A regional authority mows road embankments, dykes and basin slopes with its own crews and repairs its machines in its own workshop. The banks are too steep for a ride-on mower, and people with hand-held cutters slip on them. The crews need a remote-controlled, tracked petrol-electric slope mower, so that the operator can stand clear on level ground.

The machine works in wet grass, dust and rain, and meets hidden stones and posts. Crews change worn cutting parts at the roadside with hand tools. The workshop wants few kinds of wear part and bearings that it can buy anywhere. The mower travels in an existing trailer bay, and charges from the depot's mains chargers. If the radio link fails or someone presses the emergency stop, the machine must hold its place on the bank and the cutter must stop.

| Need | Target or limit |
|---|---|
| Yearly volume | 300 |
| Purchase price | at most 15,000 EUR |
| Cutting width | 736 mm |
| Cutting height, set from the handset | 40 to 110 mm or wider |
| Slope, in every direction | 45°, also held without power |
| Speed, also uphill | at least 2.5 km/h |
| Passing from level ground to a 45° bank, forwards and in reverse | no grounding with the cutter raised |
| Trailer bay: length × width × height | 1,350 × 1,350 × 800 mm |
| Mass | at most 450 kg |
| Mean ground pressure | at most 25 kPa |
| Tip speed of the cutter (ANSI B71.4) | at most 96.5 m/s |
| Traction supply | 48 V; chargers end at 58.8 V |

## Design

## What a 45° bank asks for

At the mass limit, the pull uphill is 450 × 9.81 × sin 45° = 3,120 N. A sprocket of 15 teeth at 53.1 mm pitch has a pitch radius of 127 mm, so each side needs 3,120 / 2 × 0.127 = 198 N m. At 60 rpm the machine covers 15 × 53.1 × 60 = 47.8 m/min, or 2.9 km/h.

The ground run between the idlers is 869 mm long and each track is 150 mm wide. That gives 4,415 N / (2 × 0.15 × 0.869 m²) = 17 kPa at the mass limit.

## Fitting everything between two tracks

| Choice | Taken | Alternative, and why it loses |
|---|---|---|
| Cutter | Upright rotor, two swinging knives | A flail drum copes better with scrub, but has dozens of flails to replace |
| Engine place | Over the deck | Behind it: 53 front + 824 deck + 296 engine shroud + 185 rear = 1,358 mm, over the bay's length |
| Cutter drive | Belts, 112:150 | On the crankshaft at 3,300 rpm the tips reach 127 m/s. Slowed to 2,500 rpm, the engine's 34.7 N m gives only 9.1 kW |
| Track motors | Right-angle gearboxes, motors along the sides | In line: 120 + 175 + 55 = 350 mm a side. Even at the full 1,350 mm width, 142 mm stays free beside the centre line, and the engine's starter needs 165 |
| What lifts | Deck, engine and generator together | Deck alone: 45 mm of lift over 160 mm belt centres skews the belts by 16° |
| Batteries | Low, along both sides | Over the engine: 671 hood + 167 battery = 838 mm, over the height limit. Behind: their weight would make the machine rear sooner on a climb |

## A cutter that stays legal and survives stones

The 12 kW engine turns the rotor at 3,300 × 112 / 150 = 2,464 rpm, which is 95 m/s at the tips. Two XPA belts carry the power. An electromagnetic clutch with a brake lets the cutter stop while the engine runs.

The spindle has its own bearings, so a blow doesn't reach the crankshaft directly. A knife of about 0.38 kg pulls with 0.38 × 0.29 m × (258 rad/s)² = 7.3 kN. The carrier's section at the pivot is (64 − 14.5) × 10 mm, so it sees 15 MPa.

The tips run 14 mm inside the deck's skirts. Rubber flaps on the front and rear lips, and a chain curtain ahead of the deck, are to hold back what the knives throw; that and a blow on a post must be tested.

## Torque and force, axis by axis

| Axis | Needed | Given |
|---|---|---|
| Each track | 198 N m | 4.8 N m × 50 × 0.92 = 220 N m rated, 440 peak |
| Each track, held | 198 N m | Spring brake 12 N m × 50 = 600 N m |
| Lift | 1.3 kN in all | Two actuators of 2.5 kN |
| Cutter belts | At most the engine's 12 kW | 13.6 kW, an estimate; a shock factor is still to be worked in |

The 22 N m spare on each track leaves 347 N for rolling drag, 11% of the load normal to the bank.

At peak torque the track pulls 440 / 0.127 = 3.5 kN. The sprocket overhangs its outer bearing by 44 mm, and the bearings are 47 mm apart. The outer 6206 therefore takes 3.5 × 91 / 47 = 6.8 kN before track tension, against a static rating of 11.2 kN. The gearbox key bears 29.3 kN / (92 × 3 mm) = 106 MPa. The spring brake's 600 N m makes these 9.1 kN and 145 MPa; the track tension must be set and added before release.

The same housing, bearings and hub carry both sprockets and the cutter, so the workshop stocks one set.

## An undercarriage with few kinds of wear part

The sprocket sits high, and two idlers and two rollers a side run in a folded beam of 5 mm. All eight wheels use 6204 bearings and the same 20 mm axle bolt. There are no springs: at 0.8 m/s the rubber track is enough, and a rigid beam costs less.

A jack screw pushes each idler out and the axle bolt clamps it. The rear idler has 22 mm of travel to take up wear.

## Lifting deck and engine level

Two cross shafts carry four cranks of 130 mm, tied by rods so that the deck stays level. The lifted unit is estimated at 111 kg, which asks at most 1,089 N × 0.13 = 142 N m. The actuators' shortest lever is 108 mm, hence 1.3 kN. They pull to lift, so their rods can't buckle under the load, and their screws lock without power. Cutting height runs from 35 to 125 mm.

## Power, cables and stopping

Four 12 V, 20 Ah batteries in series give 48 V, and a 2.5 kW generator charges them at 56 V. A brake resistor comes on at 60 V, above the depot charger's 58.8 V, so charging doesn't heat it if both tolerances fit in those 1.2 V.

The loom passes through four eyes in the frame. Cables to the deck and the actuators hang in free loops that follow the lift. The emergency stop opens the supply to brakes, contactor, clutch and ignition relays. The springs then hold the tracks and the clutch brakes the cutter.

## Making 300 a year

The price aim rules out large dedicated tools. If an injection tool for the hood cost 60,000 EUR, it would add 40 EUR to each of 1,500 hoods. A vacuum-forming block with routed openings avoids that.

| Pieces | Material | Process, and what it asks |
|---|---|---|
| Side plates, 8 mm | S355 | Laser; flat, with three small holes drilled or tapped afterwards |
| Deck 4, beams 5, rear wall 4 mm | S235 | Laser and press brake; open folds |
| Wings, top panel, 2 mm | DC01 | Laser, bent, welded, powder coated |
| Hoop, rails, bumper, tube 38 × 2.5 | S235 | Tube bending; one radius per tube |
| Idlers | Ductile iron | Sand cast round a core, turned: a 156 mm bar would be mostly chips |
| Rollers, bearing housings | C45 | Turned from bar |
| Drive shafts, spindle, hubs | 42CrMo4 | Turned from heat-treated bar |
| Sprockets, 12 mm | Wear steel 450 HB | Laser; no machining of hard plate |
| Knives, 5 mm | 42CrMo4 | Laser, bent, hardened to 45 HRC, ground |
| Hood, 3.2 mm | ASA | Vacuum formed; 4 to 10° draft |
| Wing meshes, 1 mm | Stainless 304 | Laser; left bare |
| Flaps, 5 mm | EPDM | Die cut from roll |

Engine, clutch, generator, gearmotors, actuators, tracks, bearings, belts and electrics are bought.

## Building it and mending it

The frame is welded and coated first, then takes drives, beams, batteries, tank, control box and lift. Deck, cutter and engine are built on a bench, and the frame is lowered over them. Each track is laid over slack idlers with its sprocket hung inside; the sprocket is then bolted on.

In service, the top panel swings open by 100°. The clutch stop unbolts so that the generator belt can pass down round the clutch. Each knife hangs on one M14 bolt, for two 21 mm spanners; reaching both ends under the raised deck is to be tried.

## Against the brief

| Target | Verdict |
|---|---|
| 300 a year | The processes suit it, with no tool larger than a forming block or foundry pattern; welding and assembly hours are to be worked out |
| Price 15,000 EUR | Not costed, which must be done before release; served by folded steel, the formed hood, the shared bearing unit and bought drives |
| Cutting width | Met, 736 mm |
| Cutting height | Met, 35 to 125 mm |
| Slope 45° | Drive and brakes meet it; grip on wet grass, stability and engine oil supply to be tested. Grip must reach tan 45° = 1.0, which rubber seldom finds there, so spikes or a winch must be worked out; the engine's maker must clear it for 45° |
| Speed | Met, 2.9 km/h at rated torque; on steep climbs the batteries add to the generator's 2.5 kW |
| Level to bank | To be tested on soft ground, where the tracks sink; on hard ground the front flap clears by 20 mm, the crossbar by 29 and the rear bumper by 108 |
| Size | Met, 1,210 × 1,209 × 688 mm over bumper, axle bolts and latch |
| Mass | Not shown: the design mass is 408 kg, but a piece-by-piece estimate gives 426, only 5% under the limit; to be weighed |
| Ground pressure | Met, 15 kPa at 408 kg |
| Tip speed | 95 m/s at 3,300 rpm, but 96.4 at 3,350; the governor must keep the no-load speed below that, to be measured |
| 48 V, 58.8 V chargers | Met: 4 × 12 V, charged to 14.7 V each |
| Stop on radio loss or emergency stop | To be tested, with the cutter's run-down time; the brakes hold 600 N m against 198 |
| Wet grass, dust, rain | Gearmotors are IP65, the control box's filters only IP54; a spray test is due |

These weak spots stay open; the buyer must still say whether the descent pauses, battery change and overlap will do:

- **Rearing:** with the centre of gravity estimated at 270 mm high and 449 mm ahead of the rear idler, the machine tips backwards at atan(449 / 270) = 59°. With the cutter raised, the centre of gravity rises by 45 × 111 / 408 = 12 mm, and on 45° the machine rears at 4.1 m/s²; the controller limits acceleration to 0.8. An emergency stop while backing downhill is harsher, as no ramp softens the brakes. If the tracks stop dead from 0.8 m/s, the centre of gravity, 530 mm from the point it tips about, is thrown up by (0.8 × 282 / 530)² / (2 × 9.81) = 0.009 m. To go over, it must rise by 530 × (1 − cos 12.9°) = 13 mm. On a ground run of 720 mm, under 1 mm would tip it, and a track one link shorter than this one leaves no margin. Going down forwards, the front idler is only 420 mm away: the stop gives 8 mm, counting a radius of gyration put at 250 mm, and 9.5 mm tips it. Until the springs bite, though, nothing holds the tracks, and on 45° the machine gains up to 0.07 m/s every 10 ms. A dead stop tips it from 0.86 m/s forwards and from 0.96 in reverse, so the brakes' delay must be measured first. Forwards that allows 9 ms, less than such brakes usually take; at 2.5 km/h it is 24, so the controller must slow descents. Both stops are to be tested. The long track scuffs more turf.
- **Lowest cut:** the deck's front skids touch the foot of a 45° bank, so the deck must be raised first. If someone forgets, the tail pipe still ends 98 mm clear of the bank, between the rear idlers; with these 149 mm further forward it would touch, and hot steel can light dry grass. Tall dry grass still reaches the pipe in reverse, so the crews mustn't back into it, and the outlet needs a guard that isn't in the model yet.
- **Rear bumper:** it is a guard for knocks of about 2 kN. The full 6.9 kN track thrust would bend the rear wall at the exhaust notch, which needs a stiffener before release.
- **Long descents:** with full batteries, the brake resistor takes 1.8 kW for 60 s, at most 48 m of travel. The controller therefore counts the seconds of descent since the last full cooling pause, from its tilt sensor and the drivers' speed signals. After 50 s, or at most 40 m, it ramps the machine to a halt and holds it on the spring brakes for the cooling time that the resistor's maker states.
- **Battery change:** a traction battery comes out only after that side's tie rod.
- **Overlap:** the tracks reach 232 mm beyond the cut on each side, so they flatten grass that the next pass must lift.

design.py (build123d, millimetres) builds the pieces and their assembly, and ends with product, the parts list, where each made piece names the folder of its shop programs. Its other words: bodies: what moves as one, the first standing still; joins: how the copies of a body hold; joints: a tree, each at 0 in the pose drawn; stops: copies that meet at the end of a range; loops: pins that close a linkage; couples: gears, screws, belts and cables; cables: drawn only; order: each copy with the way it comes from, and how far; show: about six seconds of the product at work; slings: cloth or cord fast to two bodies; yearly: how many are made in a year; spec: the ratings, loads, sizes and flows of such a product; drives: what moves each axis; tools: tool points with their payload. Part 1 of 5:

FILE: design.py
"""Tracked petrol-electric slope mower, 736 mm cut. It faces -y; +x is its left side."""
import math
from functools import cache

from build123d import *


# Rubber track 150 x 53 x 46 and its wheels; places are (y, z)
TRACK_X, TRACK_W, TRACK_LINKS, TRACK_PITCH = 525, 150, 46, 53.1
BELT_T, LUG_H, GUIDE_H, WINDOW_W, WINDOW_L = 16, 14, 16, 18, 29
TREAD_LUG = [(12, -3), (30, -7), (41, -19), (75, -19), (75, 10), (53, 10), (40, 23), (12, 25)]
IDLER_D, ROLLER_D, WHEEL_HUB_D, WHEEL_GAP = 156, 100, 62, 60
IDLER_Z, ROLLER_Z = LUG_H + BELT_T + IDLER_D / 2, LUG_H + BELT_T + ROLLER_D / 2
IDLERS, ROLLERS = [(-400, IDLER_Z), (469, IDLER_Z)], [(-110, ROLLER_Z), (179, ROLLER_Z)]  # the rear idlers lie far back, against tipping in an emergency stop in reverse down 45 degrees, which is to be tested
DRIVE_Y, DRIVE_Z = 25, 345
TEETH, TOOTH_H, TOOTH_ROOT, TOOTH_TIP, SPROCKET_T, SPOKES = 15, 14, 21, 10, 12, 6
SPROCKET_R = TEETH * TRACK_PITCH / (2 * math.pi) - BELT_T / 2  # the track's inside lies on it
AXLE_D, AXLE_L, COLLAR_L, COLLAR_D, COLLAR_BORE, SLEEVE_EDGE = 20, 160, 4, 28, 21, 0.4
AXLE_PLAY, AXLE_SHANK, AXLE_END, AXLE_THREAD, AXLE_WASHER = 0.03, 131, 16, 27, (30, 17, 3)  # the plain shank ends in the beam's inner wall, short of the washer when the nut is tight; M16 end, washer ISO 7089
WHEEL_BEARING = (20, 47, 14, 28.6)  # 6204-2RS: bore, outside, width, inner ring
SEAT_UNDER = 0.02  # the wheels' outer rings turn, so their seats are N7

# Track beam and tensioners
BEAM_W, BEAM_T, BEAM_TOP, BEAM_SPAN = 134, 5, 176, (-254, 395)
BEAM_SIDE = [(-424, 46), (501, 46), (523, 70), (517, 138), (419, BEAM_TOP), (-335, BEAM_TOP), (-424, 142)]
BEAM_SLIT = (-20, 8, 124)  # y, width, lower end
BEAM_BRIDGE = 30  # it keeps the top in one piece on the brake
BEAM_IN = BEAM_W - 2 * BEAM_T
AXLE_SLOTS, LOCK_SLOT, LOCK_SLOT_W = [(-401, -382), (404, 491)], (-351, -266), 15
SPANNER_X, SPANNER_Y = 38, 329  # a notch in the top, over the rear jack screw
STAYS, STAY_D, STAY_THREAD, STANDOFF_D = [(-277, 74), (-39, 84), (-2, 127), (77, 143), (290, 74)], 20, 24, 25
YOKE_T, YOKE_H, YOKE_REACH, YOKE_R, YOKE_LOCK = 12, 44, 102, 20, 50  # the jack screw sets the tension, the axle bolt clamps it
ABUTMENT_T, ABUTMENT_LOW, ABUTMENT_GAP, JACK_L = 8, 85, 44, 70
LOCK_WASHER = (24, 13, 2.5)  # ISO 7089 M12
YOKE_PLAY, WHEEL_PLAY = 1, 0.5  # room to slide a yoke into the beam, and a wheel into either; the axle bolt takes it up
YOKE_W = BEAM_IN - YOKE_PLAY
IDLER_L, ROLLER_L = YOKE_W - 2 * YOKE_T - 2 * COLLAR_L - WHEEL_PLAY, BEAM_IN - 2 * COLLAR_L - WHEEL_PLAY

# Bearing unit, shared by both sprockets and the cutter
MAIN_BEARING = (30, 62, 16, 40.3)  # 6206-2RS C3
HOUSING_L, HOUSING_D, HOUSING_BORE, HOUSING_FLANGE, FLANGE_T, SPIGOT_L, HOUSING_PCD = 63, 80, 54, 130, 12, 4, 108
SEAT_PLAY, END_FLOAT = 0.01, 0.4  # the standing outer rings slide in H7 seats, and the shoulders leave the shaft its end float
HUB_L, HUB_BOSS, HUB_FLANGE, HUB_PCD, HUB_BOLTS = 30, 50, 115, 90, 6
SHAFT_D, SHAFT_COLLAR, SHAFT_PLAY, SEAT_OVER = 30, 37, 0.02, 0.01  # the ends slide into gearbox and pulley; the bearing seats are k6
HUB_GRIP = 0.05  # the hubs are pressed on: 110 MPa on 30 x 40 hold 750 N m by friction, against a peak of 440, so the key isn't hammered
HUB_BORE = SHAFT_D - SHAFT_PLAY - HUB_GRIP
CIRCLIP, CIRCLIP_GROOVE = (35.6, 28.6, 1.5), 1.6  # DIN 471 for 30; it keeps a drive shaft's inboard bearing, and the gearbox floats on its key
KEY_W, KEY_H, KEY_SEAT, KEY_ROOF, KEY_PLAY = 8, 7, 4, 3.3, 0.04  # DIN 6885 for a shaft of 30; the hubs' keyways are D10
HUB_KEY, GEARBOX_KEY, PULLEY_KEY = 36, 100, 28  # the gearbox's key bears 53 MPa at the rated torque, 106 at the peak
WASHER_D, WASHER_BORE, WASHER_T, END_THREAD = 44, 12.5, 5, 32
GEARBOX_W, GEARBOX_SIDE, MOTOR_D, MOTOR_L, MOTOR_DROP, BRAKE_D, BRAKE_L = 120, 150, 110, 175, 28, 92, 55
MOTOR_PLUG_X, MOTOR_PLUG_Z, MOTOR_PLUG_L, MOTOR_BOX = 14, 71, 22, (90, 155)
GEAR_WHEEL = (70, 12)  # the boss of the gearbox's wheel, between its bearings

# Frame
SIDE_X, SIDE_T = 430, 8
SIDE_IN = SIDE_X - SIDE_T
FRONT_Y, REAR_Y, REAR_T = -531, 440, 4
BAR_Y, BAR_LOW, BAR_TOP, BAR_T, BAR_LIP, BAR_END = -585, 178, 228, 3, 36, 446
RIM, RIM_W, RIM_T = [(-376, 346), (-86, 509), (140, 523)], 20, 4
SHOULDER = [(284, 433), (REAR_Y, 385)]
TUBE_D, TUBE_WALL, TUBE_BEND = 38, 2.5, 76
HOOP_Y, HOOP_Z, HOOP_X, HOOP_SLOPE, HOOP_FOOT = -550, 432, 212, 57, 212
RAIL = [(176, HOOP_Y, HOOP_Z), (325, -268, 556), (245, 228, 598)]
RAIL_BEND, COPE_SHORT = 114, 10
POST_X, POST_T, POST_EAR, TAIL_Z, TAIL_RISE = 270, 4, 26, 478, 0.35
BUMPER_X, BUMPER_Y, BUMPER_Z, GUSSET_L, GUSSET_H = 330, 606, 272, 80, 76  # it clears the foot of a 45 degree bank
CORNER = [(272, FRONT_Y, 392), (SIDE_X, FRONT_Y, 280), (SIDE_X, -412, 337)]
SOCKET_W, SOCKET_L, SOCKET_WALL, SOCKET_R, SOCKET_Y, SOCKET_Z, SOCKET_SLOPE = 30, 50, 2, 3, -452, (232, 310), 27
TAB_L, TAB_W, TAB_T = 24, 24, 6  # root to hole, width, thickness
SKIN, MESH_T = 2, 1  # the cut edges of all sheet and plate are brushed or tumbled round, 0.2 to 0.5; they are drawn square
PANEL_WASHER = (12, 6.4, 1.6)  # ISO 7089 M6

# Top panel and hood
FOLD_Y, FOLD_Z, FOLD_R, FRONT_RISE, REAR_RISE = -268, 552, 50, 0.46, 0.077
PANEL_EDGE = [(164, -524), (283, -297), (291, FOLD_Y), (294, -225), (225, 206)]
OPENING = [(97, -423), (184, -292), (190, FOLD_Y), (197, -200), (197, -145), (165, -75), (165, 125), (115, 190)]
STRIP_OUT = [(104, -436), (197, -296), (204, FOLD_Y), (210, -200), (210, -128)]
STRIP_IN = [(84, -355), (116, FOLD_Y), (166, -128)]
LIP_Z = 629  # the panel's rear lip, under the latch
RIB, RIB_T, RIB_H = [(115, -512), (224, -290), (224, 90)], 4, 25  # under the panel, from the hinge past the opening
HINGE_X, HINGE_Y, HINGE_Z, HINGE_W, HINGE_T, HINGE_D, HINGE_PLAY, LID_OPEN = 113, -528, 462, 40, 4, 10, 0.8, 100  # open, it leans past centre in its check strap
CHECK_Y, CHECK_SPAN, CHECK_W, CHECK_T, CHECK_EAR = -455, 60, 20, 2, 14  # the check strap
HOOD_TOP, HOOD_T, HOOD_EDGE = 671, 3.2, 15
HOOD_BASE = [(104, -378, 502), (221, -50, 569), (199, 195, 588)]
HOOD_DRAFT = (6, 5, 4, 10)  # nose, cheek, flank, rear
HOOD_SHOULDER = [(161, HOOD_TOP), (219, 592)]
CROWN_Y, CROWN_FLAT, CROWN_R, CROWN_SLOPE = 30, 190, 190, 42
INSET_X, INSET_Y, INSET_R, INSET_LAP = 132, (-132, 136), (66, 14), 8
RECESS_AT, RECESS_D, RECESS_RING = (104, 98), 54, 14
HOOD_RAIL_Y, HOOD_RAIL_L, HOOD_RAIL_T, HOOD_RAIL_HOLES = 62, 150, 3, [(-50, -24), (50, -24)]
LATCH_X, AERIAL_X, LATCH_H = 120, -199, 65

# Wings
WING_X, WING_R, WING_TAIL_R = SIDE_X + SKIN, 40, 32
WING_EDGE = [(-395, 464), (-300, 510), (172, 556), (280, 492), (288, 435)]  # its outer edge
WING_CAMBER = (0.14, 0.2)  # rise toward the middle: nose, back
WING_INNER = [(215, -527), (333, -305), (343, -268), (277, 172)]
WING_TIP, WING_CHIN = (266, -527), (-410, 345)
WING_WINDOW = [(323, -383), (337, -385), (404, -345), (404, -318), (350, -326)]
WING_SLOTS = [(-256, 364, 38), (-157, 357, 32), (-76, 350, 27), (3, 338, 22), (76, 328, 18), (142, 320, 15)]  # y, inner x, width
WING_SLOT_X, WING_SLOT_SKEW = 402, 10
WING_TABS, REST_TABS = (-425, -116, 140), (-492, 120)
SIDE_WINDOW = [(-372, 366), (-365, 436), (-325, 470), (-240, 494), (-135, 499)]
SIDE_SCREWS = [(-388, 371), (205, 507)]
LAMP = [(294, 418), (421, 455), (416, 387), (324, 380)]  # the bezel's corners, (x, z)
BEZEL_W, BEZEL_T = 10, 1.5
LAMP_PLUG = (-88, -42)  # on the lamp's back
GRILLE_Y, GRILLE_T, GRILLE_HOLE, GRILLE_PITCH, GRILLE_SCREW_Z = -552, 1.5, 11, 15, 300
BADGE = [(-84, 329), (-69, 364), (-53, 362), (-47, 377), (-28, 381), (-21, 371), (8, 378), (13, 362), (42, 355), (56, 346), (72, 345),
         (83, 330), (66, 303), (58, 267), (34, 253), (26, 238), (10, 244), (-13, 271), (-19, 299), (-48, 308), (-72, 317)]
CHAINS, CHAIN_STEP, CHAIN_Y, CHAIN_LINKS, CHAIN_WIRE, CHAIN_PITCH, CHAIN_W = 39, 21, -565, 4, 3, 26, 12  # DIN 5685 C
ROD_D, ROD_Z, ROD_L = 5, 190, 2 * SIDE_X + 6

# Deck, cutter and engine, drawn at the middle of the lift
CUT_W, CUT_LOW, CUT_HIGH = 736, 35, 125
CUT_Z = (CUT_LOW + CUT_HIGH) / 2
SPINDLE_Y, ENGINE_Y, GENERATOR_Y = -120, 40, 255  # the knives stay behind the tracks' noses, out of the chains' reach
KNIFE_T, KNIFE_W, KNIFE_STEP, KNIFE_PIVOT, KNIFE_BEVEL = 5, 70, 14, 225, 30
KNIFE_BUSH_D, KNIFE_BUSH_FLANGE, KNIFE_BUSH_T, KNIFE_HOLE = 24, 38, 3, 14.5
CARRIER_Z, CARRIER_T = CUT_Z + KNIFE_STEP + KNIFE_T + 1, 10
HOUSING_Z = CARRIER_Z + CARRIER_T + HUB_L
DECK_Z, DECK_T, DECK_R, DECK_LOW, DECK_HALF, DECK_LIP, SKID = HOUSING_Z + SPIGOT_L, 4, 382, CUT_Z - 8, 412, 48, 24
DECK_Y = (SPINDLE_Y - DECK_HALF, SPINDLE_Y + DECK_HALF)
# A flap on each lip closes the knives' plane at every height; 28 of it hang free, 44 from the tips
FLAP_T, FLAP_W, FLAP_R, FLAP_HOLE, FLAP_BOLTS, FLAP_Z = 5, 770, 5, 7, (-345, -115, 115, 345), DECK_Z - 24
FLAP = [(FLAP_W / 2, CUT_Z - 12), (FLAP_W / 2, FLAP_Z + 13)]  # its left end
CLUTCH_PD, CUTTER_PD, CRANK_PD, GENERATOR_PD = 112, 150, 100, 80  # 3300 rpm x 112 / 150 = 2464 rpm: 95 m/s at the tips, under the 96.5 of ANSI B71.4
BELT_XPA, BELT_AX = (10, 2.8), (8, 3.3)  # ISO 4184: height, pitch line below the top
GROOVE_W, GROOVE_OVER, GROOVE_UNDER, GROOVES, TWIN_L = 11, 2.8, 11, (10, 25), 35  # ISO 4183 SPA and A: width at the pitch line, height over and depth under it; a twin rim
PULLEY_L, PULLEY_SHIM = 38, (42, 30.1, 2.5)  # the spindle's end, and its support ring DIN 988
CLUTCH_Z, CLUTCH_L, A_PULLEY_L = HOUSING_Z + HOUSING_L - TWIN_L, 73, 20
A_PULLEY_Z = CLUTCH_Z + CLUTCH_L
STAND_Z, STAND_T, STAND_X, STAND_FOOT, STAND_Y, STAND_HEEL = A_PULLEY_Z + A_PULLEY_L + 12, 5, 135, 187, (-75, 335), 265
STAND_BOLTS, STAND_WINDOW = [(s * 165, y) for s in (1, -1) for y in (-35, 225)], (110, 160, 70)  # window: from, to, height
STAND_SLOT, GENERATOR_SLOT = (-10, 18), (-20, 12)  # each gives slack to fit its belts, and travel to tension them
STAND_JACK_Y, STAND_JACK_Z, STAND_JACK_L, JACK_LUG_W, JACK_LUG_T = STAND_Y[0] - STAND_SLOT[1] - 2, DECK_Z + 16, 50, 26, 10  # two screws push the stand back
CRANK_D, CRANK_KEY, ENGINE_PCD, CRANK_WASHER = 25.4, 6.35, 254, (38, 11.5, 5)  # SAE J609 crankshaft and flange
GENERATOR_D, GENERATOR_H, GENERATOR_EAR = 144, 150, 10
GENERATOR_SHAFT, GENERATOR_STUB, GENERATOR_KEY, GENERATOR_WASHER = 19, 40, 6, (28, 6.4, 3)  # IEC 60072 shaft end, centre hole DIN 332 M6
GENERATOR_KEY_L, GENERATOR_KEY_SEAT, GENERATOR_KEY_Z = 32, 3.5, -1 - GENERATOR_STUB / 2  # DIN 6885 for a shaft of 19: the key is h9, the pulley's keyway D10
GENERATOR_BOLTS = [(u * 85, v * 35) for u in (1, -1) for v in (1, -1)]
GENERATOR_PULLEY_Z = STAND_Z - GENERATOR_STUB - 2
# Pulleys: pitch diameter, the grooves' heights, the rim's length, bore, the keyway's width and roof, hub above and recess below as (diameter, length)
SPINDLE_PULLEY = (CUTTER_PD, GROOVES, 47.5, SHAFT_D, KEY_W, KEY_ROOF, (50, TWIN_L + PULLEY_L - 47.5), (112, TWIN_L + PULLEY_SHIM[2]))
CRANK_PULLEY = (CRANK_PD, (A_PULLEY_L / 2,), A_PULLEY_L, CRANK_D, CRANK_KEY, 3)
GENERATOR_PULLEY = (GENERATOR_PD, (A_PULLEY_Z + A_PULLEY_L / 2 - GENERATOR_PULLEY_Z,), 30, GENERATOR_SHAFT, GENERATOR_KEY, 2.8, (32, GENERATOR_STUB + 1 - 30))
CLUTCH_STOP_X, CLUTCH_STOP_Z, CLUTCH_STOP_BOLTS = 80, A_PULLEY_Z - 6, (ENGINE_Y - 28, ENGINE_Y - 50)  # unbolted, it lets the belts pass round the clutch
PIPE_D, PIPE_WALL, PIPE_BEND, PIPE_LUG_T = 30, 2, 45, 4  # the exhaust runs along the stand, and out through a notch in the rear wall
PIPE_X, PIPE_Y, PIPE_Z, OUTLET_Z = -STAND_X - PIPE_LUG_T - PIPE_D / 2, ENGINE_Y - 240, DECK_Z + 52, STAND_Z + 9
PIPE_FLANGE_T, PIPE_FLANGE_BOLT, PIPE_GASKET_T, PIPE_NOTCH = 5, 28, 1, (50, 238)  # notch: width, top
PIPE = [(PIPE_X, PIPE_Y, OUTLET_Z - PIPE_GASKET_T), (PIPE_X, PIPE_Y, PIPE_Z), (PIPE_X, 350, PIPE_Z), (PIPE_X, 465, PIPE_Z - 44)]
PIPE_BOLT, PIPE_GROWTH, PIPE_BUSH, PIPE_WASHER = (260, PIPE_Z + 34), 5, (12, 8.4, 4.5), (24, 8.4, 2)  # y, z; the lug slides on the bush as the pipe warms

# Lift
LIFT_Y, LIFT_Z, LIFT_D, ARM, TIE_ARM, PUSH_ARM = (-345, 375), 275, 25, 130, 80, 130
LIFT_L = 2 * SIDE_IN - 6
LIFT_SWING = math.degrees(math.asin((CUT_HIGH - CUT_Z) / ARM))
CRANK_X, CRANK_T, LINK_T = 205, 10, 8
HANGER_SPAN, HANGER_EYE, HANGER_FOOT = LIFT_Y[1] - LIFT_Y[0], 36, 44
HANGER_RIB, HANGER_TOE, HANGER_TOE_H, HANGER_R = 30, 35, 10, 20  # the rib's height; its ends beyond the pins, and their height; the radius where an ear meets it
PIN_D, BUSH_D, BUSH_L, BUSH_FLANGE, BUSH_T = 16, 18, 12, 24, 1  # flanged bush 16 x 18 x 12
PIN_HEAD, PIN_BORE, PIN_PLAY = 2.5, 10.5, 1  # each pin is a sleeve, screwed tight to its link; the play lies at each end of the bush
PIN_L, LINK_GAP = BUSH_L + 2 * PIN_PLAY, BUSH_T + PIN_PLAY
UNIT_BOLTS, UNIT_T, GRUB_Z = 99, 14, 31.5  # UCFL205
ACTUATOR_X, ACTUATOR_FOOT, ACTUATOR_EYE, EYE_D, SHELF_Z = 360, (-30, 462), 28, 10.2, 428
ACTUATOR_TIP = (LIFT_Y[0], LIFT_Z + PUSH_ARM)
ACTUATOR_L = math.dist(ACTUATOR_FOOT, ACTUATOR_TIP)
ACTUATOR_SHUT, ACTUATOR_STROKE = 277, 90  # between its pins when drawn in; its end switches stop the deck just beyond the highest and the lowest cut

# Batteries, tank and control box
TRAY_T, TRAY_Z, TRAY_WALL, TRAY_LIP, TRAY_PLAY = 5, 201, 55, 26, 3  # the play takes the scatter of bought mouldings
PAD, PAD_Y, PAD_Z, TRAY_BED = (90, 15, 4), 50, 18, 8  # foam pads all round fill that play; two on the floor lift the case clear of the bends, and the strap squeezes them to the bed
STRAP_W, STRAP_T, STRAP_SCREW_Z, STRAP_SET = 30, 3, 36, 3  # slots let a strap be pushed down on what it holds
BATTERY, BATTERY_Y, POLE_IN, POLE_H, FUSE_REACH, FUSE_BAR = (77, 181, 167), -164, 16, 6, 30, 3
STARTER_BATTERY, STARTER_BATTERY_Y = (110, 150, 87), 124  # sealed, it lies on its side; with the wing off, it lifts out past the rail
GUARD_W, GUARD_T, GUARD_Y = 340, 4, -541  # a plate from crossbar to hoop shields the tank; it bears the tracks' peak thrust of 6.9 kN
TANK, TANK_TAP = (140, 320, 150), (45, -110)
TANK_Y = GUARD_Y + TRAY_PLAY + TANK[0] / 2
BOX_X, BOX_Z, BOX_DEPTH, BOX_LID, LID_PLAY, BUFFER_L = 250, (245, 462), 98, 26, 0.5, 15
GASKET_W, GASKET_T, GASKET_GAP = 12, 9, 6  # the box's rim squeezes the foam by a third
PANEL_SEAL, PANEL_SEAL_GAP = (29, 22, 1.5), 1.2  # each button's nut squeezes its rubber washer by a fifth
BOX_Y = REAR_Y + REAR_T + BUFFER_L
BUFFERS = [(s * 225, z) for s in (1, -1) for z in (265, 428)]
LEAD_HOLES, LEAD_HOLE_D = [(100, 280), (-100, 280)], 50
BOARD, BOARD_AT, BOARD_HOLES, BOARD_POST, POST_HOLE = (140, 96, 1.6), (-42, 378), (130, 86), 8, 4.2
PLUG_ROW, PLUG_H = 38, 9  # the board's plugs stand in two rows; each has its place along the board
POWER_PLUGS = {name: 14 * k - 49 for k, name in enumerate(("supply", "right lamp", "left lamp", "stop", "right brake", "contactor", "left brake"))}
SIGNAL_PLUGS = {"right driver": -51, "receiver": -36, "lift": -16, "relays": 10, "left driver": 33, "alarm": 52}
LOOM_X, LOOM_Y, LOOM_Z, LOOM_R = 236, 412, 406, 16  # the loom's middle along the side and the rear wall
LOOM_CABLES = (10, 8, 7, 6, 5, 5, 6, 7, 8, 5)  # their sizes; nine lie round a tenth
LOOM_ARM_Y, LOOM_EYE_Y, LOOM_EYE_R, LOOM_EYE_T = -61, 343, 32, 5
# Boxed units: size, foot holes, places (x, z)
DRIVER = ((104, 124, 52), [(u, v) for u in (-40, 40) for v in (-55, 55)], [(184, 342), (-184, 342)])
CONTACTOR = ((76, 52, 62), [(-31, 0), (31, 0)], [(82, 405)])
FUSE = ((84, 56, 30), [(-35, 0), (35, 0)], [(82, 343)])
LIFT_DRIVER = ((72, 50, 26), [(-30, 0), (30, 0)], [(168, 432)])
RECEIVER = ((56, 34, 16), [(-22, 0), (22, 0)], [(-168, 432)])
RELAYS = ((128, 58, 44), [(-57, 0), (57, 0)], [(0, 283)])
BOX_UNITS = (DRIVER, CONTACTOR, FUSE, LIFT_DRIVER, RECEIVER, RELAYS)
CONVERTER = ((100, 130, 36), [(u, v) for u in (-38, 38) for v in (-58, 58)], [(325, 290), (-325, 290)])
CHOPPER = ((64, 196, 60), [(u, v) for u in (-16, 16) for v in (-91, 91)], [(-398, 280)])  # outside, on the rear wall
CHOPPER_GLAND, GLAND_D, GLAND_L = 66, 16, 12  # its lead leaves through the wall, so far above its middle
FAN, FAN_AT, FAN_WINDOW = (72, 140, 34), (BOX_Y + 42, 342), 56  # air enters at the box's left end, runs along the drivers' fins and leaves at the right
FAN_HOLES = [(u, v) for u in (-28, 28) for v in (-62, 62)]
FOOT_T, CLINCH_HOLE = 4, 5.4

# Fasteners: across flats and head height; nut and lock nut height; button head's diameter and height
HEX = {4: (7, 2.8), 5: (8, 3.5), 6: (10, 4), 8: (13, 5.3), 10: (16, 6.4), 11.11: (15.9, 7.1), 12: (18, 7.5), 14: (21, 8.8), 16: (24, 10), 20: (30, 12.5)}
NUT = {4: (3.2, 5), 5: (4.7, 6.2), 6: (5.2, 7), 8: (6.8, 9.2), 10: (8.4, 11.4), 12: (10.8, 14.4), 14: (12.8, 17), 16: (14.8, 19.6)}
CARRIAGE = {8: (20, 4.4, 4.5), 10: (24, 5, 3.5)}  # DIN 603: the head's diameter and height, the square's length
BUTTON = {3: (5.7, 1.65), 4: (7.6, 2.2), 5: (9.5, 2.75), 6: (10.5, 3.3), 8: (14, 4.4)}
CLEAR = {3: 3.4, 4: 4.5, 5: 5.5, 6: 6.6, 8: 9, 10: 11, 12: 13.5, 14: 15.5, 16: 17.5, 20: 21}
SIDES = (1, -1)
UP, DOWN = (Align.CENTER, Align.CENTER, Align.MIN), (Align.CENTER, Align.CENTER, Align.MAX)


# ---------------------------------------------------------------- Drawing aids
def sides_of(points):
    return list(zip(points, [*points[1:], points[0]]))


def both_ways(half):
    """A symmetric outline from its +x half."""
    return [*half, *[(-p[0], *p[1:]) for p in reversed(half)]]


def polar(r, degrees, centre=(0, 0)):
    return centre[0] + r * math.cos(math.radians(degrees)), centre[1] + r * math.sin(math.radians(degrees))


def bolt_circle(d, count, start=45):
    return [polar(d / 2, start + 360 * k / count) for k in range(count)]


def inward(points, by):
    """An outline with each side moved in by one distance, or by one for each side."""
    by = by if isinstance(by, list) else [by] * len(points)
    points = [Vector(p) for p in points]
    normal = normal_of(points)
    ways = [normal.cross(b - a).normalized() for a, b in sides_of(points)]
    moved = []
    for k, p in enumerate(points):
        u, v, c = ways[k - 1], ways[k], ways[k - 1].dot(ways[k])
        moved.append(p + (u * (by[k - 1] - c * by[k]) + v * (by[k] - c * by[k - 1])) / (1 - c * c) if abs(c) < 0.99999 else p + v * by[k])
    return moved


def normal_of(points):
    return sum((a.cross(b) for a, b in sides_of(points)), Vector()).normalized()


def outline(points, r=0):
    """A flat face through corner points, rounded by r."""
    points = [Vector(p) for p in points]
    face = Face(Wire.make_polygon(points if normal_of(points).Z > 0 else points[::-1]))
    return face.fillet_2d(r, face.vertices()) if r else face


def tangents(circles):
    """For circles (x, y, r) in anticlockwise order: the angle at which a taut band leaves each."""
    return [math.degrees(math.atan2(b[1] - a[1], b[0] - a[0]) - math.acos((a[2] - b[2]) / math.dist(a[:2], b[:2]))) for a, b in sides_of(circles)]


def band(circles, grow=0):
    """The face inside a taut band round circles (x, y, r); r = 0 is a corner."""
    angles, edges = tangents(circles), []
    for k, (a, b) in enumerate(sides_of(circles)):
        arc = (angles[k] - angles[k - 1]) % 360
        if a[2] + grow:
            edges.append(Edge.make_three_point_arc(*[polar(a[2] + grow, angles[k - 1] + arc * f, a) for f in (0, 0.5, 1)]))
        edges.append(Edge.make_line(polar(a[2] + grow, angles[k], a), polar(b[2] + grow, angles[k], b)))
    return Face(Wire(edges))


def folded(facets, t, outside, r=None):
    """Sheet, t thick behind a chain of flat facets, with a bend where two share a side. r: the inside radius, or one for each bend."""
    facets = [[Vector(p) for p in f] for f in facets]
    radii = r if isinstance(r, list) else [r or t] * len(facets)
    if normal_of(facets[0]).dot(Vector(outside)) < 0:
        facets[0].reverse()

    def shared(j):
        for i in range(j):
            for m, (a, b) in enumerate(sides_of(facets[i])):
                e = (b - a).normalized()
                for n, (c, d) in enumerate(sides_of(facets[j])):
                    lo, hi = sorted(((c - a).dot(e), (d - a).dot(e)))
                    if max((c - a).cross(e).length, (d - a).cross(e).length) < 1e-4 and min(hi, (b - a).length) - max(lo, 0) > 1:
                        yield i, m, n, e, (d - c).dot(e) > 0

    back, bends = [[0] * len(f) for f in facets], []
    for j in range(1, len(facets)):
        if next(shared(j))[4]:
            facets[j].reverse()
        for i, m, n, e, _ in shared(j):
            u, v = normal_of(facets[i]), normal_of(facets[j])
            reach = -radii[j - 1] - t if u.cross(v).dot(e) > 0 else radii[j - 1]
            back[i][m] = back[j][n] = abs(reach) * math.tan(math.radians(u.get_angle(v) / 2))
            bends.append((i, m, j, n, e, u, v, reach))
    flats = [inward(f, b) for f, b in zip(facets, back)]
    solids = [Solid.extrude(Face(Wire.make_polygon(f)), normal_of(f) * -t) for f in flats]
    for i, m, j, n, e, u, v, reach in bends:
        (a, b), (d, c) = sides_of(flats[i])[m], sides_of(flats[j])[n]
        rolled = abs(reach) > 8 * t  # a rolled bend's ends follow the outline
        lo, hi = (min(0, (c - a).dot(e)) - 2, max((b - a).length, (d - a).dot(e)) + 2) if rolled else (max(0, (c - a).dot(e)), min((b - a).length, (d - a).dot(e)))
        section = Face(Wire.make_polygon([a + e * lo, a + e * hi, a + e * hi - u * t, a + e * lo - u * t]))
        bend = Solid.revolve(section, u.get_angle(v), Axis(a + u * reach, u.cross(v)))
        for p, q, way in ((a, c, e), (b, d, -e)) if rolled else ():
            cut = (q - p).cross(u + v)
            bend = bend.split(Plane(p, z_dir=cut * cut.dot(way)))
        solids.append(bend)
    return solids[0].fuse(*solids[1:]).clean()


def channel(profile, x0, x1, t, outside, r=None):
    """Sheet folded to a profile of (y, z) points, from x0 to x1."""
    return folded([[(x0, *a), (x1, *a), (x1, *b), (x0, *b)] for a, b in zip(profile, profile[1:])], t, outside, r)


def pierce(plane, places, d, deep=20):
    """Holes through the sheet that lies at a plane."""
    cut_out(plane, [Pos(*p) * Face(Wire.make_circle(d / 2)) for p in places], deep)


def cut_out(plane, faces, deep=20):
    extrude([plane.offset(-deep) * f for f in faces], amount=2 * deep, dir=plane.z_dir, clean=len(faces) < 20, mode=Mode.SUBTRACT)


def slot(a, b, w):
    return band([(*a, w / 2), (*b, w / 2)])


def square(size):
    return outline(both_ways([(size / 2, -size / 2), (size / 2, size / 2)]))


def perforations(points, hole, pitch, margin, keep=(), stagger=True):
    """A field of holes (length, width; round if one number) inside an outline, clear of the circles (x, y, r) in keep."""
    points = [Vector(p) for p in points]
    size = hole if isinstance(hole, tuple) else (hole, hole)
    shape = outline([(u * size[0] / 2, v * size[1] / 2) for u, v in ((1, 1), (-1, 1), (-1, -1), (1, -1))]).outer_wire() if isinstance(hole, tuple) else Wire.make_circle(hole / 2)
    field = [(a.X, a.Y, b.X, b.Y) for a, b in sides_of(inward(points, margin))]

    def within(x, y):
        return sum((y0 > y) != (y1 > y) and x < x0 + (y - y0) * (x1 - x0) / (y1 - y0) for x0, y0, x1, y1 in field) % 2

    holes = []
    for j in range(int(min(p.Y for p in points) // pitch[1]), int(max(p.Y for p in points) // pitch[1]) + 1):
        for i in range(int(min(p.X for p in points) // pitch[0]), int(max(p.X for p in points) // pitch[0]) + 1):
            x, y = (i + stagger * (j % 2) / 2) * pitch[0], j * pitch[1]
            if all(within(x + u * size[0] / 2, y + v * size[1] / 2) for u in SIDES for v in SIDES) and all(math.dist((x, y), k[:2]) > k[2] for k in keep):
                holes.append(shape.moved(Location((x, y))))
    return holes


def perforated(points, *field, **more):
    return Face(outline(points).outer_wire(), perforations(points, *field, **more))


def turned(profile):
    """A half section of (radius, z) points, to revolve about z."""
    return Plane.XZ * outline(profile)


def bent_tube(points, radius, d=TUBE_D, wall=TUBE_WALL):
    with BuildPart() as tube:
        with BuildLine() as path:
            FilletPolyline(*points, radius=radius)
        with BuildSketch(Plane(points[0], z_dir=Vector(points[1]) - Vector(points[0]))):
            Circle(d / 2)
            Circle(d / 2 - wall, mode=Mode.SUBTRACT)
        sweep(path=path.wire())
    return tube.part


def slope(point, across, along):
    """The plane through a point that rises by these ratios along x and y."""
    return Plane(point, x_dir=(1, 0, across), z_dir=(-across, -along, 1))


def onto(plane, x, y=None, z=None):
    """The point of a plane at x and y, or at x and z."""
    o, n = plane.origin, plane.z_dir
    if z is None:
        return Vector(x, y, o.Z - (n.X * (x - o.X) + n.Y * (y - o.Y)) / n.Z)
    return Vector(x, o.Y - (n.X * (x - o.X) + n.Z * (z - o.Z)) / n.Y, z)


def local(plane, points):
    """Plan points (x, y) in a sloping plane's own coordinates."""
    return [tuple(plane.to_local_coords(onto(plane, *p)))[:2] for p in points]


def flip(v):
    return Vector(-v.X, v.Y, v.Z)


def facing(point, way):
    """The place of a round piece whose z points this way."""
    return Location(Plane(point, x_dir=(0, 1, 0) if abs(Vector(way).normalized().X) > 0.999 else Vector(1, 0, 0) - Vector(way).normalized() * Vector(way).normalized().X, z_dir=way))


def across(x, at, way=1):
    """The same for a piece along x, at (y, z)."""
    return facing((x, *at), (way, 0, 0))


def pair(plane, t=0):
    """The left and right place of a flat piece that is t thick above its plane: the right one is turned over."""
    return [Location(plane), Location(Plane(flip(plane.origin + plane.z_dir * t), x_dir=flip(plane.x_dir), z_dir=-flip(plane.z_dir)))]


def screwed(plane, points, lift=0):
    """Places of screws on a plane of the left side, and of their fellows on the right."""
    spots = [plane.from_local_coords((*p[:2], lift)) for p in points]
    return [facing(p, plane.z_dir) for p in spots] + [facing(flip(p), flip(plane.z_dir)) for p in spots]


# ---------------------------------------------------------------- Planes of the bodywork
PANEL_FRONT, PANEL_REAR = slope((0, FOLD_Y, FOLD_Z), 0, FRONT_RISE), slope((0, FOLD_Y, FOLD_Z), 0, REAR_RISE)
WING_NOSE, WING_BACK, WING_TAIL, WING_END = [slope((WING_X, *a), -WING_CAMBER[k > 0], (b[1] - a[1]) / (b[0] - a[0])) for k, (a, b) in enumerate(zip(WING_EDGE, WING_EDGE[1:]))]
BROW = [onto(WING_NOSE, *WING_TIP), Vector(WING_X, *WING_EDGE[0])]
WING_FACE = Plane(BROW[1], x_dir=BROW[1] - BROW[0], z_dir=(Vector(WING_X, *WING_CHIN) - BROW[1]).cross(BROW[1] - BROW[0]))
LAMP_OUTLINE = [tuple(WING_FACE.to_local_coords(onto(WING_FACE, x, z=z)))[:2] for x, z in LAMP]
LAMP_SCREWS = [tuple(p)[:2] for p in inward(LAMP_OUTLINE, 5.5)]
SIDE_PLANE = Plane.YZ.offset(SIDE_X)
GRILLE_PLANE = Plane.XZ.offset(-GRILLE_Y)  # the grille's back; its z points forward


def hoop_x(z):
    """The middle of the hoop's leg at a height."""
    return HOOP_X + (HOOP_Z - z) / math.tan(math.radians(HOOP_SLOPE))


def rail_tab(plane, y, way):
    """The place of a tab that lies under a sheet and butts on the left rail at y; way: 1 outward, -1 inward."""
    a, b = map(Vector, RAIL[:2] if y < RAIL[1][1] else RAIL[1:])
    run, under = (b - a).normalized(), plane.offset(-SKIN)
    start = a + run * ((y - a.Y) / run.Y)
    start -= under.z_dir * (start - under.origin).dot(under.z_dir)
    out = run.cross(under.z_dir).normalized() * way
    root = [out.cross(under.z_dir) * (k * TAB_W / 8) - under.z_dir * (n * TAB_T / 4) for k in range(-4, 5) for n in range(5)]
    offsets = [(start + p - a).cross(run) for p in root]
    step = out.cross(run)
    reach = max(-q.dot(step) + math.sqrt(q.dot(step) ** 2 - q.dot(q) + TUBE_D ** 2 / 4) for q in offsets if q.length < TUBE_D / 2)
    return Plane(start + out * (reach + TAB_L), x_dir=out, z_dir=under.z_dir)


def tab_pair(plane):
    return [Location(plane), Location(Plane(flip(plane.origin), x_dir=flip(plane.x_dir), z_dir=flip(plane.z_dir)))]


WING_TAB_PLANES = [rail_tab(WING_NOSE if y < RAIL[1][1] else WING_BACK, y, 1) for y in WING_TABS]
REST_TAB_PLANES = [rail_tab(PANEL_FRONT if y < FOLD_Y else PANEL_REAR, y, -1) for y in REST_TABS]
CHECK_TAB = rail_tab(PANEL_FRONT, CHECK_Y, -1)
CHECK_TABS = [CHECK_TAB, Plane(CHECK_TAB.from_local_coords((0, -CHECK_SPAN)), x_dir=CHECK_TAB.y_dir, z_dir=CHECK_TAB.z_dir)]  # on the rail, and under the top panel
LEG_INWARD = Vector(-math.sin(math.radians(HOOP_SLOPE)), 0, -math.cos(math.radians(HOOP_SLOPE)))
GRILLE_TAB_PLANES = [Plane(Vector(hoop_x(GRILLE_SCREW_Z + 23), GRILLE_Y, GRILLE_SCREW_Z + 23) + LEG_INWARD * (TUBE_D / 2 + TAB_L), x_dir=LEG_INWARD, z_dir=(0, -1, 0)),
                     Plane((0, GRILLE_Y, HOOP_Z - TUBE_D / 2 - TAB_L), x_dir=(0, 0, -1), z_dir=(0, -1, 0))]
GRILLE_SCREWS = [(s * GRILLE_TAB_PLANES[0].origin.X, GRILLE_TAB_PLANES[0].origin.Z) for s in SIDES] + [(0, GRILLE_TAB_PLANES[1].origin.Z)]
TOP_TABS = [Plane((x, RAIL[2][1] + TAB_L - 6, RAIL[2][2] + TUBE_D / 2 + TAB_T), x_dir=(0, 1, 0), z_dir=(0, 0, 1)) for x in (LATCH_X, AERIAL_X)]
TAIL_PLANE = slope((0, REAR_Y, TAIL_Z), 0, -TAIL_RISE)  # the tail cover's underside
TAIL_SCREWS = local(TAIL_PLANE, [(POST_X - TAB_L, 290), (POST_X - TAB_L, 410)])


# ---------------------------------------------------------------- Hood and top panel
def hood_walls():
    """The planes of the hood's nose, cheek, flank, rear and shoulder, facing out, on the left side."""
    base, walls = [Vector(p) for p in HOOD_BASE], []
    for (a, b), draft in zip(zip([flip(base[0]), *base], [*base, flip(base[2])]), HOOD_DRAFT):
        run = (b - a).normalized()
        out = run.cross(Vector(0, 0, 1)).normalized()
        walls.append(Plane(a, x_dir=run, z_dir=out * math.cos(math.radians(draft)) + out.cross(run) * math.sin(math.radians(draft))))
    (x0, z0), (x1, z1) = HOOD_SHOULDER
    return [*walls, Plane((x0, 0, z0), z_dir=(z0 - z1, 0, x1 - x0))]


@cache
def hood_body(inset, low=HOOD_BASE[0][2] - 12):
    """The hood as a solid: its outside, or the forming tool's face one wall further in."""
    top, r = HOOD_TOP - inset, CROWN_R - inset
    brow = polar(r, 90 - CROWN_SLOPE, (CROWN_FLAT, top - r))
    with BuildSketch(Plane.XZ.offset(-CROWN_Y)) as crown:
        with BuildLine():
            Polyline(brow, (brow[0] + (brow[1] - low) / math.tan(math.radians(CROWN_SLOPE)), low), (0, low), (0, top), (CROWN_FLAT, top))
            RadiusArc((CROWN_FLAT, top), brow, r)
        make_face()
    with BuildPart() as body:
        revolve(crown.sketch, Axis((0, CROWN_Y, 0), (0, 0, -1)), 180)
        extrude(body.faces().filter_by(Plane.XZ), amount=250, dir=(0, 1, 0))
        for wall in hood_walls():
            wall = wall.offset(-inset)
            split(bisect_by=wall, keep=Keep.BOTTOM)
            if abs(wall.z_dir.X) > 0.01:
                split(bisect_by=Plane(flip(wall.origin), z_dir=flip(wall.z_dir)), keep=Keep.BOTTOM)
        creases = []
        for edge in body.edges():
            normals = [f.normal_at(edge @ 0.5) for f in body.faces() if any(edge.is_same(e) for e in f.edges())]
            if (edge @ 0.5).Z > low + 0.1 and len(normals) == 2 and normals[0].get_angle(normals[1]) > 2:
                creases.append(edge)
        fillet(creases, HOOD_EDGE - inset)
    return body.part


def panel_line():
    """The top panel's upper face seen from the side, as the face of all that lies under it."""
    ends = [onto(PANEL_FRONT, 0, -420), onto(PANEL_REAR, 0, 260)]
    face = outline([(ends[0].Y, ends[0].Z), (FOLD_Y, FOLD_Z), (ends[1].Y, ends[1].Z), (ends[1].Y, 400), (ends[0].Y, 400)])
    return face.fillet_2d(FOLD_R + SKIN, [v for v in face.vertices() if abs(v.X - FOLD_Y) < 1])


def inset_outline(grow=0):
    (y0, y1), (r0, r1) = INSET_Y, INSET_R
    return band([(INSET_X - r0, y0 + r0, r0), (INSET_X - r1, y1 - r1, r1), (r1 - INSET_X, y1 - r1, r1), (r0 - INSET_X, y0 + r0, r0)], grow)


def hood_openings():
    """The air intake, and the round recess whose ring stands in its corner."""
    with BuildSketch() as openings:
        add(inset_outline())
        with Locations(RECESS_AT):
            Circle(RECESS_D / 2 + RECESS_RING, mode=Mode.SUBTRACT)
        with Locations((RECESS_AT[0], RECESS_AT[1] + 40)):
            Rectangle(RECESS_D + 2 * RECESS_RING, 80, mode=Mode.SUBTRACT)
        fillet([v for v in openings.vertices() if v.X > 0 and (v.Y > INSET_Y[1] - 1 or v.X > INSET_X - 1 and v.Y > 0)], 6)
        with Locations(RECESS_AT):
            Circle(RECESS_D / 2)
    return openings.sketch


def make_hood():
    under, openings = Plane.YZ * panel_line(), Pos(0, 0, HOOD_TOP) * hood_openings()
    outer, inner = hood_body(0), hood_body(HOOD_T)
    with BuildPart() as hood:
        add(outer)
        add(inner, mode=Mode.SUBTRACT)
        extrude(under, amount=260, both=True, mode=Mode.SUBTRACT)
        extrude(openings, amount=8, both=True, mode=Mode.SUBTRACT)
    return hood.part


def make_hood_inset():
    edge = inset_outline(INSET_LAP)
    field = [tuple(edge.outer_wire() @ (k / 48))[:2] for k in range(48)]
    holes = perforations(field, 7, (12, 10.5), INSET_LAP, keep=[(*RECESS_AT, RECESS_D / 2 + RECESS_RING)])
    with BuildPart() as inset:
        extrude(Face(edge.outer_wire(), holes), amount=MESH_T, dir=(0, 0, 1), clean=False)
    return inset.part


def hood_rail_plane():
    """Where the hood's flank meets the top panel: x along it, y outward."""
    wall = hood_walls()[2].offset(-HOOD_T)
    run = wall.z_dir.cross(PANEL_REAR.z_dir).normalized()
    p = onto(PANEL_REAR, 0, HOOD_RAIL_Y)
    return Plane(p + Vector((wall.origin - p).dot(wall.z_dir) / wall.z_dir.X, 0, 0), x_dir=run, z_dir=PANEL_REAR.z_dir)


def make_hood_rail():
    lean = hood_walls()[2].z_dir.dot(PANEL_REAR.z_dir)
    with BuildPart() as rail:
        add(channel([(-34, 0), (0, 0), (-19 * lean, 19 * math.sqrt(1 - lean * lean))], -HOOD_RAIL_L / 2, HOOD_RAIL_L / 2, HOOD_RAIL_T, (0, 0, -1)))
        pierce(Plane.XY, HOOD_RAIL_HOLES, CLINCH_HOLE)
    return rail.part


def panel_halves(edge, hole):
    """Front facet of a sheet that follows the top panel, from the +x halves of its edge and its opening, and the rear points of each half."""
    front = both_ways([*[p for p in hole if p[1] <= FOLD_Y], *reversed([p for p in edge if p[1] <= FOLD_Y])])
    return front, [p for p in edge if p[1] >= FOLD_Y], [p for p in hole if p[1] >= FOLD_Y]


def make_top_panel():
    front, edge, hole = panel_halves(PANEL_EDGE, OPENING)
    rear = both_ways([*reversed(hole), *edge])
    x, y = PANEL_EDGE[-1]
    lip = [onto(PANEL_REAR, s * (x - 8), y) for s in SIDES] + [(s * (x - 50), y, LIP_Z) for s in (-1, 1)]
    screws = [hood_rail_plane().from_local_coords(p) for p in HOOD_RAIL_HOLES]
    with BuildPart() as panel:
        add(folded([[onto(PANEL_FRONT, *p) for p in front], [onto(PANEL_REAR, *p) for p in rear], lip], SKIN, (0, 0, 1), [FOLD_R, SKIN]))
        pierce(PANEL_REAR, local(PANEL_REAR, [(s * p.X, p.Y) for s in SIDES for p in screws]), CLEAR[5], 4)
    return panel.part


@cache
def make_left_rib():
    front, rear, down = PANEL_FRONT.offset(-SKIN), PANEL_REAR.offset(-SKIN), Vector(0, 0, -RIB_H)
    a, b, c = onto(front, *RIB[0]), onto(front, *RIB[1]), onto(rear, *RIB[2])
    knee = [onto(front, b.X, FOLD_Y - 10), onto(rear, b.X, FOLD_Y + 10)]
    with BuildPart() as rib:
        add(folded([[b, *knee, c, c + down / 2, knee[1] + down, b + down], [a, b, b + down, a + down]], RIB_T, (1, 0, 0)))
    return rib.part


def make_right_rib():
    return mirror(make_left_rib(), Plane.YZ)


def make_vent_strip():
    front, edge, hole = panel_halves(STRIP_OUT, STRIP_IN)
    planes = [PANEL_FRONT.offset(-SKIN), PANEL_REAR.offset(-SKIN)]
    shift = (PANEL_FRONT.z_dir + PANEL_REAR.z_dir) * (-SKIN / (1 + PANEL_FRONT.z_dir.dot(PANEL_REAR.z_dir)))
    arms = [[(s * x, y) for x, y in [*edge, *reversed(hole)]] for s in SIDES]
    facets = [[onto(plane, *p) + shift for p in points] for plane, points in zip((PANEL_FRONT, PANEL_REAR, PANEL_REAR), (front, *arms))]
    with BuildPart() as strip:
        add(folded(facets, MESH_T, (0, 0, 1), FOLD_R - MESH_T))
        for plane, facet in zip((planes[0], planes[1], planes[1]), facets):
            points = [tuple(plane.to_local_coords(p))[:2] for p in facet]
            margins = [12 if abs(a.Y - b.Y) + abs(a.Y - shift.Y - FOLD_Y) < 0.01 else 3 for a, b in sides_of(facet)]
            cut_out(plane, [Face(w) for w in perforations(points, 9, (13, 11.5), margins)], 2)
    return strip.part


def make_hinge_lug():
    foot = [onto(PANEL_FRONT, 0, y) for y in (-520, -478)]
    with BuildPart() as lug:
        with BuildSketch():
            add(band([(0, 0, 16), *[(p.Y - HINGE_Y, p.Z - HINGE_Z, 0) for p in foot], (25, 1, 19)]))
            Circle(CLEAR[6] / 2, mode=Mode.SUBTRACT)
        extrude(amount=HINGE_T)
    return lug.part


def make_hinge_eye():
    hoop = (HOOP_Y - HINGE_Y, HOOP_Z - HINGE_Z)
    with BuildPart() as eye:
        with BuildSketch():
            add(band([(0, 0, 13), (*hoop, 15)]))
            with Locations(hoop):
                Circle(TUBE_D / 2, mode=Mode.SUBTRACT)
            Circle(HINGE_D / 2 + 0.3, mode=Mode.SUBTRACT)
        extrude(amount=HINGE_T)
    return eye.part


def check_length():
    """Between the check strap's eyes, with the top panel open."""
    rail, panel = [tab.offset(-TAB_T).origin for tab in CHECK_TABS]
    pivot = Vector(0, HINGE_Y, HINGE_Z)
    return round((pivot + (panel - pivot).rotate(Axis.X, LID_OPEN) - rail).length)


def make_check_strap():
    """Webbing, as it hangs in a loop under the shut panel."""
    drop, back = (check_length() - CHECK_SPAN) / 2 + 2 * CHECK_T, CHECK_EAR - CHECK_SPAN
    profile = [(CHECK_EAR, 0), (-CHECK_EAR, 0), (-CHECK_EAR, -drop), (back, -drop), (back, 0), (-CHECK_SPAN - CHECK_EAR, 0)]
    with BuildPart() as strap:
        add(channel(profile, -CHECK_W / 2, CHECK_W / 2, CHECK_T, (0, 0, 1)))
        pierce(Plane.XY, [(0, 0), (0, -CHECK_SPAN)], CLEAR[6], CHECK_T + 1)
    return strap.part


# ---------------------------------------------------------------- Wings and lamps
def wing_slot(y, x, w):
    return [(x, y - w / 2), (WING_SLOT_X, y - w / 2 + WING_SLOT_SKEW), (WING_SLOT_X, y + w / 2 + WING_SLOT_SKEW), (x, y + w / 2)]

@cache
def make_left_wing():
    x = WING_INNER[1][0] + 6
    rise = [p.z_dir.Y / p.z_dir.Z for p in (WING_NOSE, WING_BACK)]
    knee = onto(WING_BACK, x, WING_EDGE[1][0] + (WING_X - x) * (WING_CAMBER[1] - WING_CAMBER[0]) / (rise[1] - rise[0]))
    outer = [Vector(WING_X, *p) for p in WING_EDGE]
    inner = [onto(WING_BACK, *WING_INNER[3]), onto(WING_TAIL, WING_INNER[3][0], WING_EDGE[3][0]), onto(WING_END, WING_INNER[3][0], z=WING_EDGE[4][1])]
    nose = [onto(WING_NOSE, *WING_INNER[0]), *BROW, outer[1], knee]
    back = [knee, outer[1], outer[2], inner[0], onto(WING_BACK, WING_INNER[2][0] + 2, WING_INNER[2][1] + 20)]
    face = [*BROW, Vector(WING_X, *WING_CHIN), onto(WING_FACE, WING_TIP[0] + 3, z=CORNER[0][2] + 7)]
    with BuildPart() as wing:
        add(folded([nose, back, [inner[0], outer[2], outer[3], inner[1]], [inner[1], outer[3], outer[4], inner[2]], face], SKIN, (0, 0, 1), [WING_R, WING_TAIL_R, WING_TAIL_R, SKIN]))
        cut_out(WING_NOSE, [outline(local(WING_NOSE, WING_WINDOW), 4)], 3)
        cut_out(WING_BACK, [outline(local(WING_BACK, wing_slot(*s)), 5) for s in WING_SLOTS], 3)
        cut_out(WING_FACE, [outline(inward(LAMP_OUTLINE, BEZEL_W), 2)], 3)
        pierce(WING_FACE, LAMP_SCREWS, CLEAR[3], 3)
        for tab in WING_TAB_PLANES:
            pierce(tab, [(0, 0)], CLEAR[6] + 1.4, 3)
    return wing.part


def make_right_wing():
    return mirror(make_left_wing(), Plane.YZ)


def make_wing_side():
    top = inward([(WING_CHIN[0], WING_CHIN[1]), *WING_EDGE], [1.9, 2.4, 2.2, 2.2, 2.2, 0])
    foot = [(WING_EDGE[4][0] - 2.2, WING_EDGE[4][1]), (190, WING_EDGE[4][1]), (184, 492), (RIM[2][0] + 8, RIM[2][1] + 1), (RIM[2][0], RIM[2][1] + 1), (RIM[1][0], RIM[1][1] + 1), (RIM[0][0] - 2, RIM[0][1]), (-402, 340)]
    with BuildPart() as side:
        with BuildSketch() as sketch:
            add(outline([*top[:5], *foot]))
            for corner, r in zip(top[1:5], (3, WING_R, WING_TAIL_R, WING_TAIL_R)):
                fillet(sketch.vertices().sort_by_distance(corner)[0], r)
            add(outline(SIDE_WINDOW, 2), mode=Mode.SUBTRACT)
            with Locations(*SIDE_SCREWS):
                Circle(CLEAR[6] / 2, mode=Mode.SUBTRACT)
        extrude(amount=SKIN)
    return side.part


def make_side_mesh():
    edge = [(-375, 356), (-373, 440), (-329, 478), (-241, 502), (-112, 505)]
    with BuildPart() as mesh:
        extrude(perforated(edge, (22, 4), (26, 7.5), 3), amount=MESH_T, dir=(0, 0, 1), clean=False)
    return mesh.part


def make_nose_mesh():
    with BuildPart() as mesh:
        extrude(perforated(local(WING_NOSE, [(312, -391), (340, -393), (414, -349), (414, -311), (345, -313)]), 8, (12, 10.5), 2), amount=MESH_T, dir=(0, 0, 1), clean=False)
    return mesh.part


def make_back_mesh():
    with BuildPart() as mesh:
        extrude(perforated(local(WING_BACK, [(355, -281), (413, -281), (413, 36), (328, 28), (344, -93), (359, -96), (359, -126), (348, -132)]), 8, (12, 10.5), 3), amount=MESH_T, dir=(0, 0, 1), clean=False)
    return mesh.part


def make_bezel():
    with BuildPart() as bezel:
        with BuildSketch():
            add(outline(LAMP_OUTLINE, 3))
            add(outline(inward(LAMP_OUTLINE, BEZEL_W), 2), mode=Mode.SUBTRACT)
            with Locations(*LAMP_SCREWS):
                Circle(CLEAR[3] / 2, mode=Mode.SUBTRACT)
        extrude(amount=BEZEL_T)
    return bezel.part


@cache
def make_lamp_housing():
    """Sealed LED lamp: its flange lies behind the wing, its rim stands through the bezel."""
    with BuildPart() as lamp:
        extrude(Pos(0, 0, -SKIN) * outline(inward(LAMP_OUTLINE, 2), 3), amount=-7)
        extrude(Pos(0, 0, -28) * outline(inward(LAMP_OUTLINE, BEZEL_W + 0.4), 2), amount=34)
        extrude(Pos(0, 0, 2) * outline(inward(LAMP_OUTLINE, BEZEL_W + 7), 1.5), amount=5, mode=Mode.SUBTRACT)
        pierce(Plane.XY, LAMP_SCREWS, 3, 10)
        connector((*LAMP_PLUG, -28), (0, 0, -1), 12, 12)
    return lamp.part


@cache
def make_lamp_lens():
    with BuildPart() as lens:
        extrude(Pos(0, 0, 2) * outline(inward(LAMP_OUTLINE, BEZEL_W + 7), 1.5), amount=3.5)
        with Locations(*[Location((-24 - 10 * k, -40, 6), (90, 0, 0)) * Rot(0, -8, 0) * Rot(0, 0, 45) for k in range(12)]):
            Box(3.5, 3.5, 90, mode=Mode.SUBTRACT)  # flutes
    return lens.part


# ---------------------------------------------------------------- Front and guard tubes
def hoop_path():
    return both_ways([(hoop_x(HOOP_FOOT), HOOP_Y, HOOP_FOOT), (HOOP_X, HOOP_Y, HOOP_Z)])


def make_hoop():
    return bent_tube(hoop_path(), TUBE_BEND)


def rail_path():
    a, b, c = map(Vector, RAIL)
    return [a + (b - a).normalized() * COPE_SHORT, b, c + (b - c).normalized() * COPE_SHORT]


# The saddles at the rail's ends: a point of the tube that it meets, that tube's direction, and the cutter's size
COPES = [(Vector(RAIL[0]) + Vector(0, 0, -0.3), Vector(1, 0, -0.1).normalized(), TUBE_D + 1), (Vector(RAIL[2]), Vector(1, 0, 0), TUBE_D)]


@cache
def make_left_rail():
    tube = bent_tube(rail_path(), RAIL_BEND)
    with BuildPart() as rail:
        add(tube)
        for at, way, d in COPES:
            with Locations(facing(at, way)):
                Cylinder(d / 2, 90, mode=Mode.SUBTRACT)
    return rail.part


def make_right_rail():
    return mirror(make_left_rail(), Plane.YZ)


def make_cross_tube():
    with BuildPart() as tube:
        with BuildSketch():
            Circle(TUBE_D / 2)
            Circle(TUBE_D / 2 - TUBE_WALL, mode=Mode.SUBTRACT)
        extrude(amount=POST_X, both=True)
    return tube.part


def chain_places():
    return [(k - (CHAINS - 1) / 2) * CHAIN_STEP for k in range(CHAINS)]


def make_crossbar():
    top = both_ways([(SIDE_X, BAR_Y, BAR_TOP), (BAR_END, FRONT_Y + SKIN, BAR_TOP)])
    front = both_ways([(SIDE_X, BAR_Y, BAR_TOP), (SIDE_X, BAR_Y, BAR_LOW)])
    foot = both_ways([(SIDE_X, BAR_Y, BAR_LOW), (SIDE_X, BAR_Y + BAR_LIP, BAR_LOW)])
    reach = TUBE_D / 2 / math.sin(math.radians(HOOP_SLOPE)) + 1.3
    with BuildPart() as bar:
        add(folded([front, top, foot], BAR_T, (0, -1, 0)))
        for s in SIDES:  # the hoop's feet slide in from behind
            x = s * hoop_x(BAR_TOP - BAR_T / 2)
            cut_out(Plane.XY.offset(BAR_TOP), [outline([(x - reach, HOOP_Y - TUBE_D / 2), (x + reach, HOOP_Y - TUBE_D / 2), (x + reach, -480), (x - reach, -480)], 16)], 4)
        cut_out(Plane.XY.offset(BAR_LOW), [slot((x, CHAIN_Y - 5), (x, CHAIN_Y + 5), CHAIN_WIRE + 2) for x in chain_places()], 4)
    return bar.part


@cache
def make_left_corner():
    z = HOOP_Z - 10
    front = [(hoop_x(BAR_TOP) - 4, FRONT_Y, BAR_TOP), (SIDE_X, FRONT_Y, BAR_TOP), CORNER[1], CORNER[0], (WING_TIP[0] - 4, FRONT_Y, z), (hoop_x(z) - 4, FRONT_Y, z)]
    with BuildPart() as corner:
        add(folded([front, CORNER], SKIN, (0, -1, 0)))
    return corner.part


def make_right_corner():
    return mirror(make_left_corner(), Plane.YZ)


def make_socket():
    """An open tube beside each corner, for a lifting bar or a marker pole."""
    with BuildPart() as socket:
        with BuildSketch(Plane.XY.offset(-30)):
            RectangleRounded(SOCKET_W, SOCKET_L, SOCKET_R)
            RectangleRounded(SOCKET_W - 2 * SOCKET_WALL, SOCKET_L - 2 * SOCKET_WALL, SOCKET_R - SOCKET_WALL, mode=Mode.SUBTRACT)
        extrude(amount=SOCKET_Z[1] - SOCKET_Z[0] + 60)
        split(bisect_by=Plane.XY.rotated((SOCKET_SLOPE, 0, 0)))
        split(bisect_by=Plane.XY.rotated((SOCKET_SLOPE, 0, 0)).shift_origin((0, 0, 0)).offset((SOCKET_Z[1] - SOCKET_Z[0]) * math.cos(math.radians(SOCKET_SLOPE))), keep=Keep.BOTTOM)
    return socket.part


def make_grille():
    gap, low, top = (TUBE_D / 2 + 2) / math.sin(math.radians(HOOP_SLOPE)), BAR_TOP + 2, HOOP_Z - TUBE_D / 2 - 2
    edge = both_ways([(hoop_x(low) - gap, low), (hoop_x(top - 22) - gap, top - 22), (hoop_x(top) - gap - 30, top)])
    holes = perforations(edge, (GRILLE_HOLE, GRILLE_HOLE), (GRILLE_PITCH, GRILLE_PITCH), 4, keep=[(*p, 17) for p in GRILLE_SCREWS], stagger=False)
    screws = [Pos(*p) * Wire.make_circle(CLEAR[6] / 2 + 0.7) for p in GRILLE_SCREWS]
    with BuildPart() as grille:
        extrude(Face(outline(edge).outer_wire(), holes + screws), amount=GRILLE_T, dir=(0, 0, 1), clean=False)
    return grille.part
